We need a new product: the tool-side plate of a robot tool changer, the half that stays on the gripper. Customers want the robot to swap grippers itself, with air and signals connecting in the same move. Every gripper carries one, so figure on 1,000 a year. It eats payload: under 3 kg, and at most 40 mm from meeting face to gripper. The stand bay is 200 by 260 mm, before hoses and cable. Factory cost under €400. We're a machining shop with about €5,000 for tooling on any one part, and one fitter.

It must fit our existing master. The master's collar needs a 76 mm bore. Its balls push out under a 45 degree slope that starts 4.5 mm below the meeting face and opens to 86 mm, pulling with 12,000 N. Two 8 mm tapered pins sit on a 102 mm circle at 90 and 268 degrees. Eight air outlets sit on a 150 mm circle at 0, ±20, ±40, 140, 160 and 180 degrees, each in a 22 mm recess, 4.5 mm deep. On the 270 degree side are 19 spring probes, 3 A each: staggered rows of ten and nine, 79 and 84.5 mm out, 6.75 mm pitch, with 1 mm free above our face. Grippers bolt on to ISO 9409-1-125-6-M10. Hoses have 3/8 NPT fittings; the cable plug is MIL-DTL-5015, size 22-14.

Gripper and part weigh up to 130 kg, with 700 N m static about any axis; emergency stops triple that. Air is 6 bar, and I want the flow area of an 8 mm hole. Signals are mostly 24 V, a few at 110 V. Expect oil mist, 5 to 45 °C and half a million changes. Whatever wears on the air side must come out by hand, and a dead signal connection must be replaceable with the gripper still on. Some customers will want more signals later, on a wider stand, so leave a way.

# The design

**What the plate has to carry**

- Pull: 12,000 N from the lock, against 130 × 9.81 = 1.3 kN of weight.
- Moments: 700 N m static, 2,100 N m in an emergency stop.
- Air: 6 bar inside a 10.6 mm seal lip pushes with 53 N, or 0.42 kN for eight.
- Signals: 19 circuits of 3 A, isolated for 110 V.

The master fixes the bore, slope, pin holes, air positions and probe positions. I choose how to build round them.

**Three choices that set the layout**

| Question | Option | Result |
|---|---|---|
| What do the balls press on? | Slope cut in an aluminium plate | Balls touch at points and would dent it |
| | Whole plate in steel | 0.45 l × 7.8 = 3.5 kg for the body alone; limit 3 kg |
| | **Hardened ring in an aluminium body** | 2.4 kg complete |
| Where do the hoses leave? | Underside | An 18.4 mm port mouth on the 150 mm circle reaches in to 66 mm radius, under the gripper's flange |
| | **Radially, through the rim** | Free access; sets the thickness |
| Where do the signals go? | Inside the body | The receptacle's flange is 41 mm square; the body may be 40 mm thick at most |
| | **Separate module on a flat** | 42 mm high, replaced as a unit |

**Holding a hard ring in a soft plate**

The locking race is 15 mm thick and 117 mm outside. Six M8 screws on a 102 mm circle come up from below into threads in the ring. Screws from above would make the ring removable with the gripper on, but their 14 mm head counterbores would leave 0.5 mm of steel at the ring's outside. The M8 threads leave 3.5 mm outside and 4 mm to the ball room.

At 35 N m each screw clamps with 35 / (0.2 × 0.008) = 22 kN. Lock and static bending ask 12,000/6 + 700/(3 × 0.051) = 6.6 kN of the worst screw. Under its head the body sees 22,000 / 76 mm² = 289 MPa. That is above the yield of 6061 (about 275 MPa), so the body is 7075-T6.

Friction at 0.15 holds (6 × 22 − 12) kN × 0.15 × 0.051 m = 0.92 kN m of torque. That covers 700 N m but not an emergency stop. A 10 mm dowel takes the remaining 1,180 N m: 23 kN, or 295 MPa in shear. The body's hole bears 23,000 / (10 × 14) = 164 MPa on average; the peak at its mouth is still to be worked out. Its hole in the race is 9.99 mm wide against torque and 10.2 mm long radially, so the dowel doesn't fight the turned seat over the ring's centre.

**Eight air turns in 34 mm**

The rim's thickness adds up as 8 mm of seal seat, 5.1 mm of wall, 16.75 mm of port thread (mean diameter) and 4.1 mm of wall: 34 mm. A 2 mm boss underneath makes 36 mm.

The master's outlet floor is 4.5 mm above our face, too far for an ordinary O-ring in a groove. A rubber bushing with a 5.5 mm nose is squeezed by 1 mm. Its 14.6 mm stem grips a plain 14 mm seat, so it pulls out by hand.

The passage sits 1 mm inward of the bushing. A tight 3/8 NPT fitting reaches 10.4 mm in and covers 2.4 mm of the passage's 10 mm width. About 64 mm² stays open; an 8 mm hole has 50 mm².

**Nineteen contacts beside a metal flat**

The flat lies 74 mm from the centre. That leaves 2.75 mm from the nearest contact head to metal; the heads are 1.95 mm apart. The body has a second drilled flat opposite for later signals.

An acetal block carries the contacts, and an aluminium housing behind it carries the receptacle. Four M4 × 65 screws hold the module from its outer end. Two pins locate it. Where the upper screws pass through the acetal, steel sleeves take the clamping force, so the plastic can't creep and loosen them. The wiring is potted against oil.

Each 95 mm AWG22 wire has about 5 mΩ, so all 19 at 3 A give 19 × 9 × 0.005 = 0.9 W. The probes and plug add heat by their own resistance, so the module's warming at 3 A must be measured.

**Pieces, materials and what each process asks**

| Piece | Material | Process | Demand on the shape |
|---|---|---|---|
| Body | 7075-T6, anodised | Turned from bar, then milled | Race recess and top face in one chucking |
| Locking race | 440C stainless, about 58 HRC | Turned, drilled, tapped, vacuum hardened, ground | Threads before hardening; grinding stock |
| Air bushing (8) | NBR | Compression moulded | Parting at the skirt's edge, away from sealing faces |
| Module housing | 6061-T6, anodised | Milled in two set-ups | 9 mm pocket corners; step for the gripper's flange cut from the back |
| Contact block | Acetal | Milled | All contact seats from one side |
| Contact (19) | Brass C360, nickel and rhodium | Turned, plated | Lead-in, drilled solder cup |
| Labels (2) | PET film | Die-cut | 1 mm corners |

A moulded contact block would need slides for its crossing holes, which I expect to break the €5,000 tooling limit. At 1,000 a year I mill it. The bushing's mould is a simple round one, and 8,000 pieces a year share it.

Bought: receptacle MS3102E22-14S with gasket and dust cap, dowel, module pins, sleeves, screws, wire and potting.

**Order of assembly**

1. Press the dowel into the body. Warm the body, press the race over the dowel onto a degreased seat, and tighten six screws crosswise with threadlocker.
2. Push in the eight bushings.
3. Solder a wire to each contact before pressing it into the block, which keeps the heat off the acetal. Press in the sleeves.
4. Feed the wires through the housing, seat the block and press in the two pins.
5. Pass the wires through the gasket, solder the receptacle while it is held 45 mm off its seat, then screw it down.
6. Test the circuits, then pot through the module's back.
7. Screw the module to the flat, test for leaks, and add labels and cap.

**Check against the brief**

| Target | Verdict |
|---|---|
| Under 3 kg | Met: 2.4 kg |
| 40 mm to gripper | Met: 36 mm |
| Bay 200 × 260 mm | Met: 174 × 227 mm with dust cap |
| Master's interface | Met on sizes; trial coupling to be done |
| ISO 9409-1-125-6-M10 | Met: holes and recess fit, and a full 160 mm flange clears the module. The module hangs 6 mm below the boss, so a plain housing would keep the gripper's plate to the boss's 146 mm. A full flange reaches 160/2 − 74 = 6 mm past the flat, so the housing's lower back edge has a step 7 mm long and 6.5 mm high, which leaves 2.5 mm of its 9 mm floor. A plate wider than 160 mm must be cut back at the flat for its first 7 mm |
| 12,000 N, 130 kg, 700 N m static | Race screws met: 6.6 of 22 kN. The faces stay shut to (12 − 1.3 − 0.42) kN × 74 mm = 760 N m if the master bears out to the flat. That is only 9% over, without the push of bushings and probes, so it isn't shown: the master's bearing edge and that push must be established before release. Alignment pins see 6.9 kN each from torque alone. Proof load to be tested |
| Emergency stop, 2,100 N m | Missed in bending: a stop triples the weight too, so the faces open above (12 − 3 × 1.3 − 0.42) kN × 74 mm = 570 N m. No plate for the existing master can hold 2,100 N m, so before release the buyer must choose what gives way: the load, to 570/3 = 190 N m static in bending, proved on that master, or the master, for a stronger one with its own plate. To be tested in torque: each alignment pin sees about 21 kN, or 410 MPa in shear, to be checked first against the master's pin steel |
| 6 bar; flow area of an 8 mm hole | Area met, about 64 mm²; tightness to be tested |
| 19 circuits, 3 A, up to 110 V | Partly missed: above 50 V one circuit must be the gripper's earth, leaving 18. Question to the buyer before release: does any 110 V gripper need all 19? |
| Oil mist, 5 to 45 °C, half a million changes | To be tested, above all the slope and contacts |
| Air wear parts out by hand | Met: bushings pull out |
| Signals replaced with gripper on | Met: four screws from the outer end |
| More signals later | Met: second flat |
| Under €400 | Not costed, which must be done before release. The small steel ring, milled block, simple rubber mould and bought receptacle serve it |
| €5,000 tooling on any one part | Not shown: the bushing's mould needs a quote |
| 1,000 a year, one fitter | Not shown: with 2 × 19 = 38 solder joints a plate, assembly must be timed |

Trade-offs, some still open:

- The race comes out only after the gripper is unbolted.
- A potted module is exchanged, not repaired.
- There are no valves, so air must be shut off before uncoupling. The contacts are bare, so power must be off too. An interlock, built and tried before the plate's release, must keep the lock shut until the gripper rests in its stand with the power off and the eight air lines vented, and keep power and those lines off until a plate is locked. That need is missed so far: still to be worked out are how stand, lock and line pressure are sensed, and which valves and relays they hold.
- The slope and pin holes need regular grease.
- At 45 °C the aluminium seat outgrows the steel race by 0.04 mm, so the screws' grip holds its centre, not the seat. The twist of an emergency stop can beat that grip and push the race against the seat, up to (0.04 + 0.015) / 2 = 0.03 mm off centre. The master's collar and pins enter only the race, so they still fit, but the gripper then sits off by as much.

The model doesn't have the open changes named above yet: it has no interlock, and it still shows the plate for the existing master, with 19 contacts and none set aside as earth.

design.py (build123d, millimetres) builds the pieces and their assembly, and ends with product, the parts list, where each made piece names the folder of its shop programs. Its other words: bodies: what moves as one, the first standing still; joins: how the copies of a body hold; joints: a tree, each at 0 in the pose drawn; holds_by: the pair that keeps a setting, or hand, or load; loose: taken away before the rest moves; flexible: thin and springy; stops: copies that meet at the end of a range; order: each copy with the way it comes from, and how far; show: about six seconds of the product at work; stands: false if it is held, hung or bolted down; mounted: what a wall, door or bench holds; part_of: the larger machine; yearly: how many are made in a year; spec: the ratings, loads, sizes and flows of such a product; harnesses: wires and cables with their ends, holds and runs, cut to length; fills: oil, gas, sand, potting or vacuum in a vessel, not drawn.

FILE: design.py
"""Tool-side plate of a robot tool changer, with eight air ports and a 19-contact signal module."""
from math import copysign, cos, radians, sin

from build123d import *


# Body; depths count down from the meeting face
BODY_D, RIM_T, FLAT_Y, EDGE = 174, 34, 74, 0.3
BORE_D, CONE_D, CONE_DEPTH = 80, 88, 21  # the bore is the H7 recess of ISO 9409-1-125-6-M10
NOTCH_W, NOTCH_L, NOTCH_DEPTH, NOTCH_ANGLES = 3, 3, 5, (-52, 52)

# Locking race
RACE_D, RACE_T = 117, 15
RACE_PLAY, RACE_HEEL = 0.015, 0.8  # ground to suit its seat; the heel's chamfer clears the seat's corner
RACE_BORE, RACE_LEAD, RACE_LAND, BALL_ROOM_D = 76, 2, 4.5, 86
SLOPE_END = RACE_LAND + (BALL_ROOM_D - RACE_BORE) / 2  # 45 degree locking slope
RACE_PCD, RACE_SCREW_ANGLES, MOUTH = 102, range(50, 360, 60), 0.6
PIN_D, PIN_ANGLES = 8, (90, 268)  # 2 degrees off opposite: the master's pins enter one way only
DOWEL_D, DOWEL_ANGLE, DOWEL_SUNK = 10, 20, 1
DOWEL_L, DOWEL_HOLE = 28, 9.98  # pressed into the body; the pilot hole goes through as a vent
DOWEL_SLOT = (10.2, 9.99)  # in the race: free along the radius, tight against torque
RACE_SCREW_CLEAR, HEAD_ROOM_D, HEAD_ROOM_DEPTH = 8.5, 14, 10.3

# Tool seat: holes and recess of ISO 9409-1-125-6-M10, on a boss that stays inside the flats.
# The user's interface plate centres in the recess, and is no wider than a full flange for its first 7 mm
BOSS_D, BOSS_H, BORE_LEAD, TOOL_FLANGE_D = 146, 2, 1, 160
BODY_T = RIM_T + BOSS_H
TOOL_PCD, TOOL_SCREW_ANGLES = 125, range(30, 360, 60)
TOOL_PIN_D, TOOL_PIN_DEPTH, TOOL_PIN_ANGLE = 10, 12, 240
REAM_PILOT, REAM_RUNOUT = 9.8, 1.5

# Tapped holes: major diameter, pitch, tap drill, thread depth, drill depth
RACE_TAP = (8, 1.25, 6.8, RACE_T, RACE_T)
TOOL_TAP = (10, 1.5, 8.5, 17, 19.5)
MODULE_TAP = (4, 0.7, 3.3, 13, 15.5)
FLANGE_TAP = (3, 0.5, 2.5, 7.5, 9)
# 3/8-18 NPT, ASME B1.20.1: at this depth a short-projection 1:16 taper tap cuts 17.06 at the mouth and 16.41 at a tight
# fitting's tip; the port is drawn parallel at their mean
PORT_TAP = (16.75, 25.4 / 18, 25.4 * 37 / 64, 15.5, 18.5)

# Air
AIR_PCD, AIR_ANGLES = 150, (180, 160, 140, 40, 20, 0, -20, -40)
PORT_DEPTH, PORT_MOUTH, AIR_D = 21.5, 18.4, 10
PASSAGE_PCD, PASSAGE_DEPTH = 148, 24  # set inward, away from the tip of a tight fitting
SEAT_D, SEAT_DEPTH = 14, 8
STEM_D, STEM_L, STEM_LEAD = 14.6, 7, 1  # tight by 13% of its wall, and the air presses it tighter
SKIRT_D, SKIRT_LIP, SKIRT_H = 19.5, 0.6, 2.3
SHOULDER_D, SHOULDER_H, NOSE_FOOT_D, NOSE_D, NOSE_H = 16.6, 3.9, 13.6, 10.6, 5.5

# Module
MODULE_W, MODULE_L, MODULE_H = 92, 54, 42
# The module hangs lower than the boss; this step in its housing clears a full tool flange
RELIEF_L, RELIEF_H = TOOL_FLANGE_D / 2 - FLAT_Y + 1, MODULE_H - BODY_T + 0.5
BLOCK_L, BLOCK_H = 16, 21.5
FIXING_X, UPPER_SCREW_Z, LOWER_SCREW_Z, MODULE_SCREW_CLEAR = (-41.5, 41.5), -8.5, -26, 4.5
UPPER_SCREWS = [(x, UPPER_SCREW_Z) for x in FIXING_X]
MODULE_SCREWS = UPPER_SCREWS + [(x, LOWER_SCREW_Z) for x in FIXING_X]
LIMITER_D, BLOCK_GRIP = 6, 0.05  # sleeves carry the upper screws' force through the block
# Two pins, pressed through the block into the housing, join these and locate the module on the flat
MODULE_PIN_D, MODULE_PIN_L, MODULE_PIN_OUT, MODULE_PIN_Z = 4, 30, 6, -17
MODULE_PIN_PILOT, MODULE_PIN_TIGHT, MODULE_PIN_FREE, MODULE_PIN_ROOM = 3.8, 3.98, 4.05, 7
MODULE_PINS, MODULE_PIN_IN = [(x, MODULE_PIN_Z) for x in FIXING_X], MODULE_PIN_L - MODULE_PIN_OUT
CAVITY_W, CAVITY_H, CAVITY_L, CAVITY_R, CAVITY_Z = 72, 28, 42, 9, -19  # potted from the back after wiring
SOCKET_HOLE_D, SOCKET_HOLE_DEPTH = 33, 22
BLOCK_ROOF, BLOCK_WALL, BLOCK_R = 8, 2.5, 3.5

# Contacts: a row of ten and a row of nine, staggered
CONTACTS, CONTACT_PITCH, CONTACT_ROWS = 19, 6.75, (-5, -10.5)
CONTACT_HEAD_D, CONTACT_PROUD, CONTACT_EDGE = 4.5, 0.3, 0.15
CONTACT_SEAT_D, CONTACT_SUNK, CONTACT_HOLE, CONTACT_LEAD = 4.6, 1, 3, 0.5
TAIL_D, TAIL_END, CUP_D, CUP_DEPTH = 2.8, 14, 1.2, 3
WAIST_D, WAIST_START, WAIST_END = 2, 9, 10.5  # the potting keys into it
CONTACT_PLACES = [((k - CONTACTS // 2) * CONTACT_PITCH / 2, CONTACT_ROWS[k % 2]) for k in range(CONTACTS)]

# Receptacle: MIL-DTL-5015 box mount, shell 22, thread 1-3/8-18 UNEF; it feeds the tool's cable, so insert 22-14 has sockets
FLANGE_W, FLANGE_R, FLANGE_T = 41, 4.5, 3
FLANGE_PITCH, FLANGE_HOLE = 31.75, 3.2
BARREL_D, BARREL_PITCH, BARREL_END, NECK_D, NECK_END = 34.925, 25.4 / 18, 22, 33, 5
SHELL_BORE, SHELL_FLOOR, KEY_W, REAR_D, REAR_L = 30.5, 7, 2, 31.75, 8
INSERT_D, INSERT_END = 27, 21
POLE_D, POLE_L, LUG_D, LUG_L = 1.7, 12, 2.4, 4
POLE_RINGS = ((0, [0]), (10, range(0, 360, 60)), (19.5, range(15, 360, 30)))
GASKET_T, GASKET_FITTED = 0.8, 0.65  # drawn free; the flange screws squeeze it by a fifth
WIRE_L, WIRE_BIGHT, WIRE_LOOP, SLEEVE_L = 95, 30, 10, 5  # slack to solder the receptacle 45 mm off its seat

# Shipping cap
CAP_D, CAP_L, CAP_RIM_D, CAP_RIM_T, CAP_FLARE = 37.8, 15, 40, 1, 0.8
CAP_GATE_D, CAP_GATE_DEPTH = 1.5, 0.2
CAP_GAP = 1.7
CAP_BORE, CAP_DRAFT, CAP_CORNER = 35.2, 1, 0.3
RIBS, RIB_R, RIB_TIP_R, RIB_L = 4, 0.6, 0.45, 11
RIB_BORE = BARREL_D - 0.6  # the ribs grip the thread's crest

# Labels: width, height
LABEL_T, LABEL_R = 0.1, 1
MODULE_LABEL, MODULE_LABEL_Y, MODULE_LABEL_Z = (20.5, 12.5), -31.5, -21.5
BODY_LABEL, BODY_LABEL_ANGLE, BODY_LABEL_Z = (18, 25), 231.5, -13.5


def circle_points(d, angles):
    return [(d / 2 * cos(radians(a)), d / 2 * sin(radians(a))) for a in angles]


def tapped(tap):
    """The room of a blind tapped hole, from z = 0 down."""
    major, _, drill, thread_depth, drill_depth = tap
    with BuildPart(mode=Mode.PRIVATE) as hole:
        for d, depth in ((major, thread_depth), (drill, drill_depth)):
            Cylinder(d / 2, depth, align=(Align.CENTER, Align.CENTER, Align.MAX))
    return hole.part


POLES = sorted((round(x, 2), round(y, 2)) for ring in POLE_RINGS for x, y in circle_points(*ring))
FLANGE_SCREWS = [(i * FLANGE_PITCH / 2, j * FLANGE_PITCH / 2) for i in (-1, 1) for j in (-1, 1)]


def make_body():
    port, tool_hole, module_hole = tapped(PORT_TAP), tapped(TOOL_TAP), tapped(MODULE_TAP)
    with BuildPart() as body:
        with BuildSketch(Plane.XZ) as section:
            Polygon((RACE_D / 2, 0), (RACE_D / 2, -RACE_T), (CONE_D / 2, -RACE_T), (BORE_D / 2, -CONE_DEPTH),
                    (BORE_D / 2, BORE_LEAD - BODY_T), (BORE_D / 2 + BORE_LEAD, -BODY_T), (BOSS_D / 2, -BODY_T),
                    (BOSS_D / 2, -RIM_T), (BODY_D / 2, -RIM_T), (BODY_D / 2, 0), align=None)
            recess, boss, rim = section.vertices().group_by(Axis.X)[-3:]
            chamfer([recess.sort_by(Axis.Y)[-1], boss.sort_by(Axis.Y)[0], *rim], EDGE)
        revolve(axis=Axis.Z)
        # Two module flats
        for flat in (Plane.XZ.offset(FLAT_Y), Plane.XZ.rotated((0, 0, 180)).offset(FLAT_Y)):
            split(bisect_by=flat, keep=Keep.BOTTOM)
            with Locations(flat), Locations(*MODULE_SCREWS):
                add(module_hole, mode=Mode.SUBTRACT)
            with Locations(flat), Locations(*MODULE_PINS):
                CounterBoreHole(MODULE_PIN_PILOT / 2, MODULE_PIN_FREE / 2, MODULE_PIN_ROOM, MODULE_PIN_ROOM + REAM_RUNOUT)
        # Rim notches
        with BuildSketch():
            for angle in NOTCH_ANGLES:
                with PolarLocations(BODY_D / 2, 1, angle):
                    SlotOverall(2 * NOTCH_L, NOTCH_W)
        extrude(amount=-NOTCH_DEPTH, mode=Mode.SUBTRACT)
        # Air: bushing seat, axial passage, radial port
        with Locations(*circle_points(AIR_PCD, AIR_ANGLES)):
            Hole(SEAT_D / 2, SEAT_DEPTH)
        with Locations(*circle_points(PASSAGE_PCD, AIR_ANGLES)):
            Hole(AIR_D / 2, PASSAGE_DEPTH)
        with Locations(*[Rot(Z=a) * Pos(BODY_D / 2, 0, -PORT_DEPTH) * Rot(Y=90) for a in AIR_ANGLES]):
            add(port, mode=Mode.SUBTRACT)
            CounterSinkHole(PORT_TAP[2] / 2, PORT_MOUTH / 2, PORT_TAP[3], 90)
        # Race dowel
        with PolarLocations(RACE_PCD / 2, 1, DOWEL_ANGLE):
            CounterBoreHole(REAM_PILOT / 2, DOWEL_HOLE / 2, DOWEL_SUNK + DOWEL_L)
        # Underside: race screws, tool screws, tool dowel
        underside = Pos(Z=-BODY_T) * Rot(X=180)
        with Locations(*circle_points(RACE_PCD, RACE_SCREW_ANGLES)), Locations(underside):
            CounterBoreHole(RACE_SCREW_CLEAR / 2, HEAD_ROOM_D / 2, HEAD_ROOM_DEPTH)
        with Locations(*circle_points(TOOL_PCD, TOOL_SCREW_ANGLES)), Locations(underside):
            add(tool_hole, mode=Mode.SUBTRACT)
        with PolarLocations(TOOL_PCD / 2, 1, TOOL_PIN_ANGLE), Locations(underside):
            CounterBoreHole(REAM_PILOT / 2, TOOL_PIN_D / 2, TOOL_PIN_DEPTH, TOOL_PIN_DEPTH + REAM_RUNOUT)
    return body.part


def make_race():
    outer, inner, room = (RACE_D - RACE_PLAY) / 2, RACE_BORE / 2, BALL_ROOM_D / 2
    with BuildPart() as race:
        with BuildSketch(Plane.XZ) as section:
            Polygon((inner + RACE_LEAD, 0), (inner, -RACE_LEAD), (inner, -RACE_LAND), (room, -SLOPE_END),
                    (room, -RACE_T), (outer, -RACE_T), (outer, 0), align=None)
            chamfer(section.vertices().group_by(Axis.X)[-1].sort_by(Axis.Y)[-1], EDGE)
            chamfer(section.vertices().group_by(Axis.X)[-1].sort_by(Axis.Y)[0], RACE_HEEL)
        revolve(axis=Axis.Z)
        for d, angles in ((RACE_TAP[0], RACE_SCREW_ANGLES), (PIN_D, PIN_ANGLES)):
            with Locations(*circle_points(RACE_PCD, angles)):
                CounterSinkHole(d / 2, d / 2 + MOUTH, counter_sink_angle=90)
        with BuildSketch(), PolarLocations(RACE_PCD / 2, 1, DOWEL_ANGLE):
            SlotOverall(*DOWEL_SLOT)
        extrude(amount=-RACE_T, mode=Mode.SUBTRACT)
    return race.part


def make_bushing():
    bore, stem, shoulder = AIR_D / 2, STEM_D / 2, SHOULDER_D / 2
    with BuildPart() as bushing:
        with BuildSketch(Plane.XZ):
            with BuildLine():
                Polyline((NOSE_FOOT_D / 2, SHOULDER_H), (NOSE_D / 2, NOSE_H), (bore, NOSE_H), (bore, -STEM_L),
                         (stem - STEM_LEAD / 2, -STEM_L), (stem, STEM_LEAD - STEM_L), (stem, 0),
                         (SKIRT_D / 2, 0), (SKIRT_D / 2, SKIRT_LIP), (shoulder, SKIRT_H))
                TangentArc((shoulder, SKIRT_H), (NOSE_FOOT_D / 2, SHOULDER_H), tangent=(0, 1))
            make_face()
        revolve(axis=Axis.Z)
    return bushing.part


def make_housing():
    flange_hole = tapped(FLANGE_TAP)
    front = Plane.XZ.offset(MODULE_L)
    with BuildPart() as housing:
        Box(MODULE_W, MODULE_L, MODULE_H, align=(Align.CENTER, Align.MAX, Align.MAX))
        Box(MODULE_W, BLOCK_L, BLOCK_H, align=(Align.CENTER, Align.MAX, Align.MAX), mode=Mode.SUBTRACT)
        with Locations((0, 0, -MODULE_H)):
            Box(MODULE_W, RELIEF_L, RELIEF_H, align=(Align.CENTER, Align.MAX, Align.MIN), mode=Mode.SUBTRACT)
        with BuildSketch(Plane.XZ), Locations((0, CAVITY_Z)):
            RectangleRounded(CAVITY_W, CAVITY_H, CAVITY_R)
        extrude(amount=CAVITY_L, mode=Mode.SUBTRACT)
        with Locations(Rot(X=-90)), Locations(*[(x, -z) for x, z in MODULE_PINS]):
            CounterBoreHole(MODULE_PIN_PILOT / 2, MODULE_PIN_TIGHT / 2, MODULE_PIN_IN, MODULE_PIN_IN + REAM_RUNOUT)
        with Locations(front), Locations(*MODULE_SCREWS):
            Hole(MODULE_SCREW_CLEAR / 2)
        with Locations(front), Locations((0, -MODULE_H / 2)):
            Hole(SOCKET_HOLE_D / 2, SOCKET_HOLE_DEPTH)
            with Locations(*FLANGE_SCREWS):
                add(flange_hole, mode=Mode.SUBTRACT)
    return housing.part


def make_contact_block():
    with BuildPart() as block:
        Box(MODULE_W, BLOCK_L, BLOCK_H, align=(Align.CENTER, Align.MAX, Align.MAX))
        # Pocket for the tails, open to the housing's cavity
        with BuildSketch(Plane.XZ.offset(BLOCK_WALL)), Locations((0, -BLOCK_H)):
            RectangleRounded(CAVITY_W, 2 * (BLOCK_H - BLOCK_ROOF), BLOCK_R)
        extrude(amount=BLOCK_L, mode=Mode.SUBTRACT)
        with Locations(*CONTACT_PLACES):
            CounterBoreHole(CONTACT_HOLE / 2, CONTACT_SEAT_D / 2, CONTACT_SUNK)
        for d, places in ((LIMITER_D, UPPER_SCREWS), (MODULE_PIN_D, MODULE_PINS)):
            with Locations(Plane.XZ), Locations(*places):
                Hole((d - BLOCK_GRIP) / 2)
    return block.part


def make_contact():
    head, shank, waist, tail = CONTACT_HEAD_D / 2, (CONTACT_HOLE + BLOCK_GRIP) / 2, WAIST_D / 2, TAIL_D / 2
    with BuildPart() as contact:
        with BuildSketch(Plane.XZ):
            Polygon((0, CONTACT_PROUD), (0, -TAIL_END), (tail, -TAIL_END), (tail, -WAIST_END), (waist, -WAIST_END),
                    (waist, -WAIST_START), (tail, -WAIST_START), (tail, -BLOCK_ROOF), (shank, CONTACT_LEAD - BLOCK_ROOF),
                    (shank, -CONTACT_SUNK), (head, -CONTACT_SUNK), (head, CONTACT_PROUD), align=None)
        revolve(axis=Axis.Z)
        chamfer(contact.edges().filter_by(GeomType.CIRCLE).sort_by(Axis.Z)[-1], CONTACT_EDGE)
        with Locations((0, 0, -TAIL_END)):
            Hole(CUP_D / 2, CUP_DEPTH)
    return contact.part


def make_gasket():
    with BuildPart() as gasket:
        with BuildSketch():
            RectangleRounded(FLANGE_W, FLANGE_W, FLANGE_R)
            Circle(SOCKET_HOLE_D / 2, mode=Mode.SUBTRACT)
            with Locations(*FLANGE_SCREWS):
                Circle(FLANGE_HOLE / 2, mode=Mode.SUBTRACT)
        extrude(amount=GASKET_T)
    return gasket.part


def make_receptacle():
    with BuildPart() as shell:
        with BuildSketch():
            RectangleRounded(FLANGE_W, FLANGE_W, FLANGE_R)
        extrude(amount=FLANGE_T)
        chamfer(shell.edges().group_by(Axis.Z)[-1], EDGE)
        with Locations(*FLANGE_SCREWS):
            Hole(FLANGE_HOLE / 2)
        for d, start, end in ((REAR_D, -REAR_L, 0), (NECK_D, 0, NECK_END), (BARREL_D, NECK_END, BARREL_END)):
            with BuildSketch(Plane.XY.offset(start)):
                Circle(d / 2)
            extrude(amount=end - start)
        chamfer(shell.edges().sort_by(Axis.Z)[-1], MOUTH)
        with BuildSketch(Plane.XY.offset(SHELL_FLOOR)):
            Circle(SHELL_BORE / 2)
            with Locations((0, SHELL_BORE / 2)):
                Rectangle(KEY_W, KEY_W, mode=Mode.SUBTRACT)
        extrude(amount=BARREL_END, mode=Mode.SUBTRACT)
        # Insert with its sunken sockets; solder cups behind
        Cylinder(INSERT_D / 2, INSERT_END, align=(Align.CENTER, Align.CENTER, Align.MIN))
        with Locations((0, 0, INSERT_END)), Locations(*POLES):
            Hole(POLE_D / 2, POLE_L)
        with BuildSketch(Plane.XY.offset(-REAR_L)), Locations(*POLES):
            Circle(LUG_D / 2)
        extrude(amount=-LUG_L)
    return shell.part


def make_cap():
    """The origin is the inside of the floor; the mouth looks down."""
    with BuildPart() as cap:
        with BuildSketch():
            Circle(CAP_D / 2)
        extrude(amount=CAP_RIM_T - CAP_L, taper=CAP_DRAFT)
        with BuildSketch():
            Circle(CAP_RIM_D / 2)
        extrude(amount=CAP_RIM_T, taper=-CAP_DRAFT)
        fillet(cap.edges().filter_by(GeomType.CIRCLE).group_by(Axis.Z)[-2].sort_by(SortBy.RADIUS)[0], CAP_FLARE)
        with BuildSketch():
            Circle(CAP_BORE / 2)
        extrude(amount=-CAP_L, taper=-CAP_DRAFT, mode=Mode.SUBTRACT)
        fillet(cap.edges(Select.LAST).filter_by(GeomType.CIRCLE).sort_by(Axis.Z)[-1], CAP_CORNER)
        with Locations((0, 0, CAP_CORNER - RIB_L / 2)), PolarLocations(RIB_BORE / 2 + RIB_R, RIBS, 180 / RIBS):
            Cone(RIB_TIP_R, RIB_R, RIB_L)
        with Locations((0, 0, CAP_RIM_T)):
            Hole(CAP_GATE_D / 2, CAP_GATE_DEPTH)
    return cap.part


def make_module_label():
    with BuildPart() as label:
        with BuildSketch():
            RectangleRounded(*MODULE_LABEL, LABEL_R)
        extrude(amount=LABEL_T)
    return label.part


def make_body_label():
    """Wrapped on the rim; the origin is the middle of its sticky side."""
    with BuildPart() as label:
        with BuildSketch(Plane.XZ), Locations((0, -BODY_D / 2)):
            Circle(BODY_D / 2 + LABEL_T)
            Circle(BODY_D / 2, mode=Mode.SUBTRACT)
        extrude(amount=BODY_T, both=True)
        with BuildSketch():
            RectangleRounded(*BODY_LABEL, LABEL_R)
        extrude(amount=BODY_T, both=True, mode=Mode.INTERSECT)
    return label.part


def make_screw(d, length, head_d, key):
    """ISO 4762 socket cap screw."""
    with BuildPart() as screw:
        Cylinder(head_d / 2, d, align=(Align.CENTER, Align.CENTER, Align.MIN))
        Cylinder(d / 2, length, align=(Align.CENTER, Align.CENTER, Align.MAX))
        rims = screw.edges().filter_by(GeomType.CIRCLE).sort_by(Axis.Z)
        chamfer([rims[0], rims[-1]], d / 10)
        with BuildSketch(Plane.XY.offset(d)):
            RegularPolygon(key / 2, 6, major_radius=False)
        extrude(amount=-0.55 * d, mode=Mode.SUBTRACT)
    return screw.part


def make_dowel(d, length):
    with BuildPart() as dowel:
        Cylinder(d / 2, length, align=(Align.CENTER, Align.CENTER, Align.MIN))
        chamfer(dowel.edges().filter_by(GeomType.CIRCLE), d / 10)
    return dowel.part


def make_limiter():
    with BuildPart() as limiter:
        Cylinder(LIMITER_D / 2, BLOCK_L, align=(Align.CENTER, Align.CENTER, Align.MIN))
        Hole(MODULE_SCREW_CLEAR / 2)
    return limiter.part


# Places in the product
FACE = Pos(Z=MODULE_H)
MODULE = FACE * Pos(Y=-FLAT_Y)
BACK = MODULE * Rot(X=90)
FRONT = BACK * Pos(Z=MODULE_L)
GASKET = FRONT * Pos(Y=-MODULE_H / 2)
SOCKET = GASKET * Pos(Z=GASKET_FITTED)
LUGS = SOCKET * Pos(Z=-REAR_L - LUG_L)
SIDEWAYS = Plane.YZ.location

if __name__ == "__main__":
    bushing, contact, limiter = make_bushing(), make_contact(), make_limiter()
    dowel, module_pin = make_dowel(DOWEL_D, DOWEL_L), make_dowel(MODULE_PIN_D, MODULE_PIN_L)
    race_screw, module_screw, flange_screw = make_screw(8, 25, 13, 6), make_screw(4, 65, 7, 3), make_screw(3, 10, 5.5, 2.5)
    head_seat = Pos(Z=HEAD_ROOM_DEPTH - BODY_T) * Rot(X=180)
    assembly = Compound(children=[
        FACE * make_body(),  # Body-1
        FACE * make_race(),  # Locking race-1
        FACE * Rot(Z=DOWEL_ANGLE) * Pos(RACE_PCD / 2, 0, -DOWEL_SUNK - DOWEL_L) * dowel,  # Dowel-1
        *[FACE * Pos(*p) * head_seat * race_screw for p in circle_points(RACE_PCD, RACE_SCREW_ANGLES)],  # Race screw
        *[FACE * Pos(*p) * bushing for p in circle_points(AIR_PCD, AIR_ANGLES)],  # Air bushing
        MODULE * make_housing(),  # Module housing-1
        MODULE * make_contact_block(),  # Contact block-1
        *[MODULE * Pos(*p) * contact for p in CONTACT_PLACES],  # Contact
        *[BACK * Pos(*p) * limiter for p in UPPER_SCREWS],  # Compression limiter
        *[BACK * Pos(*p, -MODULE_PIN_OUT) * module_pin for p in MODULE_PINS],  # Module pin
        *[FRONT * Pos(*p) * module_screw for p in MODULE_SCREWS],  # Module screw
        GASKET * make_gasket(),  # Flange gasket-1
        SOCKET * make_receptacle(),  # Receptacle-1
        *[SOCKET * Pos(*p, FLANGE_T) * flange_screw for p in FLANGE_SCREWS],  # Flange screw
        SOCKET * Pos(Z=BARREL_END + CAP_GAP) * make_cap(),  # Shipping cap-1
        MODULE * Pos(MODULE_W / 2, MODULE_LABEL_Y, MODULE_LABEL_Z) * SIDEWAYS * make_module_label(),  # Module label-1
        FACE * Rot(Z=BODY_LABEL_ANGLE) * Pos(BODY_D / 2, 0, BODY_LABEL_Z) * SIDEWAYS * make_body_label(),  # Body label-1
    ])


def copies(name, count):
    return [f"{name}-{k + 1}" for k in range(count)]


def point(place, *xyz):
    return [round(v, 2) for v in (place * Pos(*xyz)).position]


def signal_harness():
    """One wire from each contact's cup to a sleeved cup of the receptacle; the slack lies in a loop at each side."""
    ends, holds, runs, wires = {}, {}, [], []
    for n, (place, pole) in enumerate(zip(CONTACT_PLACES, POLES), 1):
        ends[f"c{n}"] = {"on": f"Contact-{n}", "by": "solder", "at": point(MODULE, *place, -TAIL_END), "out": [0, 0, -1]}
        ends[f"r{n}"] = {"on": "Receptacle-1", "by": "solder", "at": point(LUGS, *pole, 0), "out": [0, 1, 0]}
        holds[f"s{n}"] = {"at": point(LUGS, *pole, -1 - SLEEVE_L), "along": [0, 1, 0]}
        side, low, high = copysign(WIRE_BIGHT, place[0]), CAVITY_Z - WIRE_LOOP, CAVITY_Z + WIRE_LOOP
        way = [(place[0], place[1] - WIRE_LOOP / 2, low), (place[0] / 3, -CAVITY_L + WIRE_LOOP, low), (side, -CAVITY_L + WIRE_LOOP / 2, CAVITY_Z),
               (side * 0.8, -CAVITY_L / 2, high), (pole[0] * 1.5, -CAVITY_L / 2, pole[1] * 0.7 + CAVITY_Z)]
        runs += [[f"c{n}", WIRE_L - SLEEVE_L, *[point(MODULE, *p) for p in way], f"s{n}"],
                 {"via": [f"s{n}", SLEEVE_L, f"r{n}"], "cover": "shrink"}]
        wires.append([f"S{n}", f"c{n}.1", f"r{n}.1", "AWG22 PTFE white", 3])
    # Each wire is soldered to its contact before that is pressed in, to keep the heat off the acetal
    return {"name": "Signals", "after": "Contact-1", "ends": ends, "holds": holds, "runs": runs, "wires": wires}


product = {
    "name": "Robot tool changer, tool plate with 19-contact module",
    "yearly": 1000,
    "pieces": {
        "Body": {"folder": "body", "material": "aluminium 7075-T6", "finish": "#d9701c anodised aluminium"},
        "Locking race": {"folder": "race", "material": "stainless steel 440C", "finish": "stainless steel"},
        "Air bushing": {"folder": "bushing", "material": "rubber NBR", "finish": "black rubber"},
        "Module housing": {"folder": "housing", "material": "aluminium 6061-T6", "finish": "#1e1e21 anodised aluminium"},
        "Contact block": {"folder": "contact_block", "material": "acetal (POM)", "finish": "#f4f4f6 plastic"},
        "Contact": {"folder": "contact", "material": "brass C360", "finish": "rhodium, nickel underplate"},
        "Module label": {"folder": "module_label", "material": "PET", "finish": "#d8d8d0 plastic"},
        "Body label": {"folder": "body_label", "material": "PET", "finish": "#d8d8d0 plastic"},
        "Receptacle": {"bought": "MIL-DTL-5015 box receptacle MS3102E22-14S, 19 solder sockets 13 A",
                       "material": "aluminium", "finish": "#4d4a36 plated aluminium", "grams": 45,
                       "threads": [{"male": True, "d": BARREL_D, "pitch": BARREL_PITCH, "from": [0, 0, NECK_END], "to": [0, 0, BARREL_END]}]},
        "Flange gasket": {"bought": "MIL-DTL-5015 flange gasket, shell 22", "material": "rubber NBR", "finish": "black rubber", "grams": 1},
        "Shipping cap": {"bought": "connector dust cap EC-22", "material": "LDPE", "finish": "#d8303c plastic", "grams": 3, "flexible": True},
        "Dowel": {"bought": "hardened dowel pin ISO 8734 10 m6 x 28", "material": "bearing steel 100Cr6", "finish": "steel", "grams": 17},
        "Module pin": {"bought": "ISO2338 4x30", "finish": "stainless steel"},
        "Compression limiter": {"bought": "compression limiter 6 x 4.5 x 16", "material": "stainless steel 304", "finish": "stainless steel", "grams": 1.6},
        "Race screw": {"bought": "ISO4762 M8x25 10.9 with threadlocker", "finish": "zinc steel"},  # 35 N m, the race on a degreased seat
        "Module screw": {"bought": "ISO4762 M4x65 8.8 with threadlocker", "finish": "zinc steel"},  # 1.5 N m
        "Flange screw": {"bought": "ISO4762 M3x10 8.8 with threadlocker", "finish": "zinc steel"},  # 0.6 N m
    },
    "bodies": {"plate": ["Body-1"], "cap": ["Shipping cap-1"]},
    "joins": [["Dowel-1", "Body-1", "press"],
              *[[c, "Body-1", "press"] for c in copies("Air bushing", len(AIR_ANGLES))],
              *[[c, "Contact block-1", "press"] for c in copies("Contact", CONTACTS) + copies("Compression limiter", len(UPPER_SCREWS))],
              *[[c, seat, "press"] for c in copies("Module pin", len(MODULE_PINS)) for seat in ("Contact block-1", "Module housing-1")],
              ["Module label-1", "Module housing-1", "glue"], ["Body label-1", "Body-1", "glue"]],  # self-adhesive
    "joints": [{"name": "uncap", "type": "slide", "on": "plate", "moves": "cap", "at": point(SOCKET, 0, 0, BARREL_END),
                "axis": [0, -1, 0], "range": [-CAP_GAP, 40], "loose": True, "holds_by": ["Shipping cap-1", "Receptacle-1"]}],
    "stops": [{"joint": "uncap", "at": -CAP_GAP, "between": ["Shipping cap-1", "Receptacle-1"]}],
    "harnesses": [signal_harness()],
    # Poured into the tested module, back upward, to 1 mm under that face: it closes the back and seals seams, tails and cups
    "fills": [{"in": "Module housing-1", "of": "polyurethane potting", "litres": 0.078}],
    "order": [
        {"put": ["Body-1"]},
        {"put": ["Dowel-1"], "from": [0, 0, 1], "travel": 35},
        {"put": ["Locking race-1"], "from": [0, 0, 1], "travel": 25},
        {"put": copies("Race screw", len(RACE_SCREW_ANGLES)), "from": [0, 0, -1], "travel": 40},
        {"put": copies("Air bushing", len(AIR_ANGLES)), "from": [0, 0, 1], "travel": 15},
        {"group": "module", "steps": [
            {"put": copies("Contact", CONTACTS)},  # wired, heads down in the press's nest
            {"put": ["Contact block-1"], "from": [0, 0, -1], "travel": 20},
            {"put": copies("Compression limiter", len(UPPER_SCREWS)), "from": [0, 1, 0], "travel": 20},
            {"put": ["Module housing-1"], "from": [0, -1, 0], "travel": 25},
            {"put": copies("Module pin", len(MODULE_PINS)), "from": [0, 1, 0], "travel": 30},
            {"put": ["Flange gasket-1"], "from": [0, -1, 0], "travel": 15},
            {"put": ["Receptacle-1"], "from": [0, -1, 0], "travel": 20},
            {"put": copies("Flange screw", len(FLANGE_SCREWS)), "from": [0, -1, 0], "travel": 35}]},
        {"put": ["@module"], "from": [0, -1, 0], "travel": 30},
        {"put": copies("Module screw", len(MODULE_SCREWS)), "from": [0, -1, 0], "travel": 75},
        {"put": ["Module label-1"], "from": [1, 0, 0], "travel": 10},
        {"put": ["Body label-1"], "from": point(Rot(Z=BODY_LABEL_ANGLE), 1, 0, 0), "travel": 10},
        {"put": ["Shipping cap-1"], "from": [0, -1, 0], "travel": 25},
    ],
    "show": [{"move": {"uncap": 40}, "seconds": 3}, {"move": {"uncap": 0}, "seconds": 3}],
    "stands": False,
    "mounted": ["Body-1"],  # bolted to the tool; in work both hang from the master by the race
    "part_of": "robot tool changer",
    "spec": {
        "size": [BODY_D, 2 * FLAT_Y + MODULE_L + GASKET_FITTED + BARREL_END + CAP_GAP + CAP_RIM_T, MODULE_H + NOSE_H],
        "grams": 2400,
        "mates": [["Body-1", "robot flange 125", point(FACE, 0, 0, -BODY_T), [0, 0, -1]],  # its holes and recess, for a plate as wide as a full flange
                  ["Body-1", "3/8 NPT"], ["Receptacle-1", "1-3/8-18 UNEF"]],
        # The 19 circuits are isolated from the metal; the robot's cabinet fuses and switches them.
        # Above 50 V one of them carries the tool's earth conductor, and the tool's bolts earth this plate
        "volts": 125,
        "loads": [{"on": "Locking race-1", "newtons": 12000, "way": [0, 0, 1]},  # locking force
                  {"on": "Locking race-1", "newtons": 1500, "way": [1, 0, 0], "at": point(FACE, 0, 0, 525)},  # static bending rating
                  {"on": "Locking race-1", "newtons": 1500, "way": [0, 1, 0], "at": point(FACE, 525, 0, 0)},  # static torque rating
                  {"in": "Body-1", "bar": 7}],
        "flows": [{"of": "air", "bar": 7, "bore": 9, "in": point(FACE * Rot(Z=a), AIR_PCD / 2, 0, NOSE_H - 1),
                   "out": point(FACE * Rot(Z=a), BODY_D / 2 - 2, 0, -PORT_DEPTH)} for a in AIR_ANGLES],
    },
}
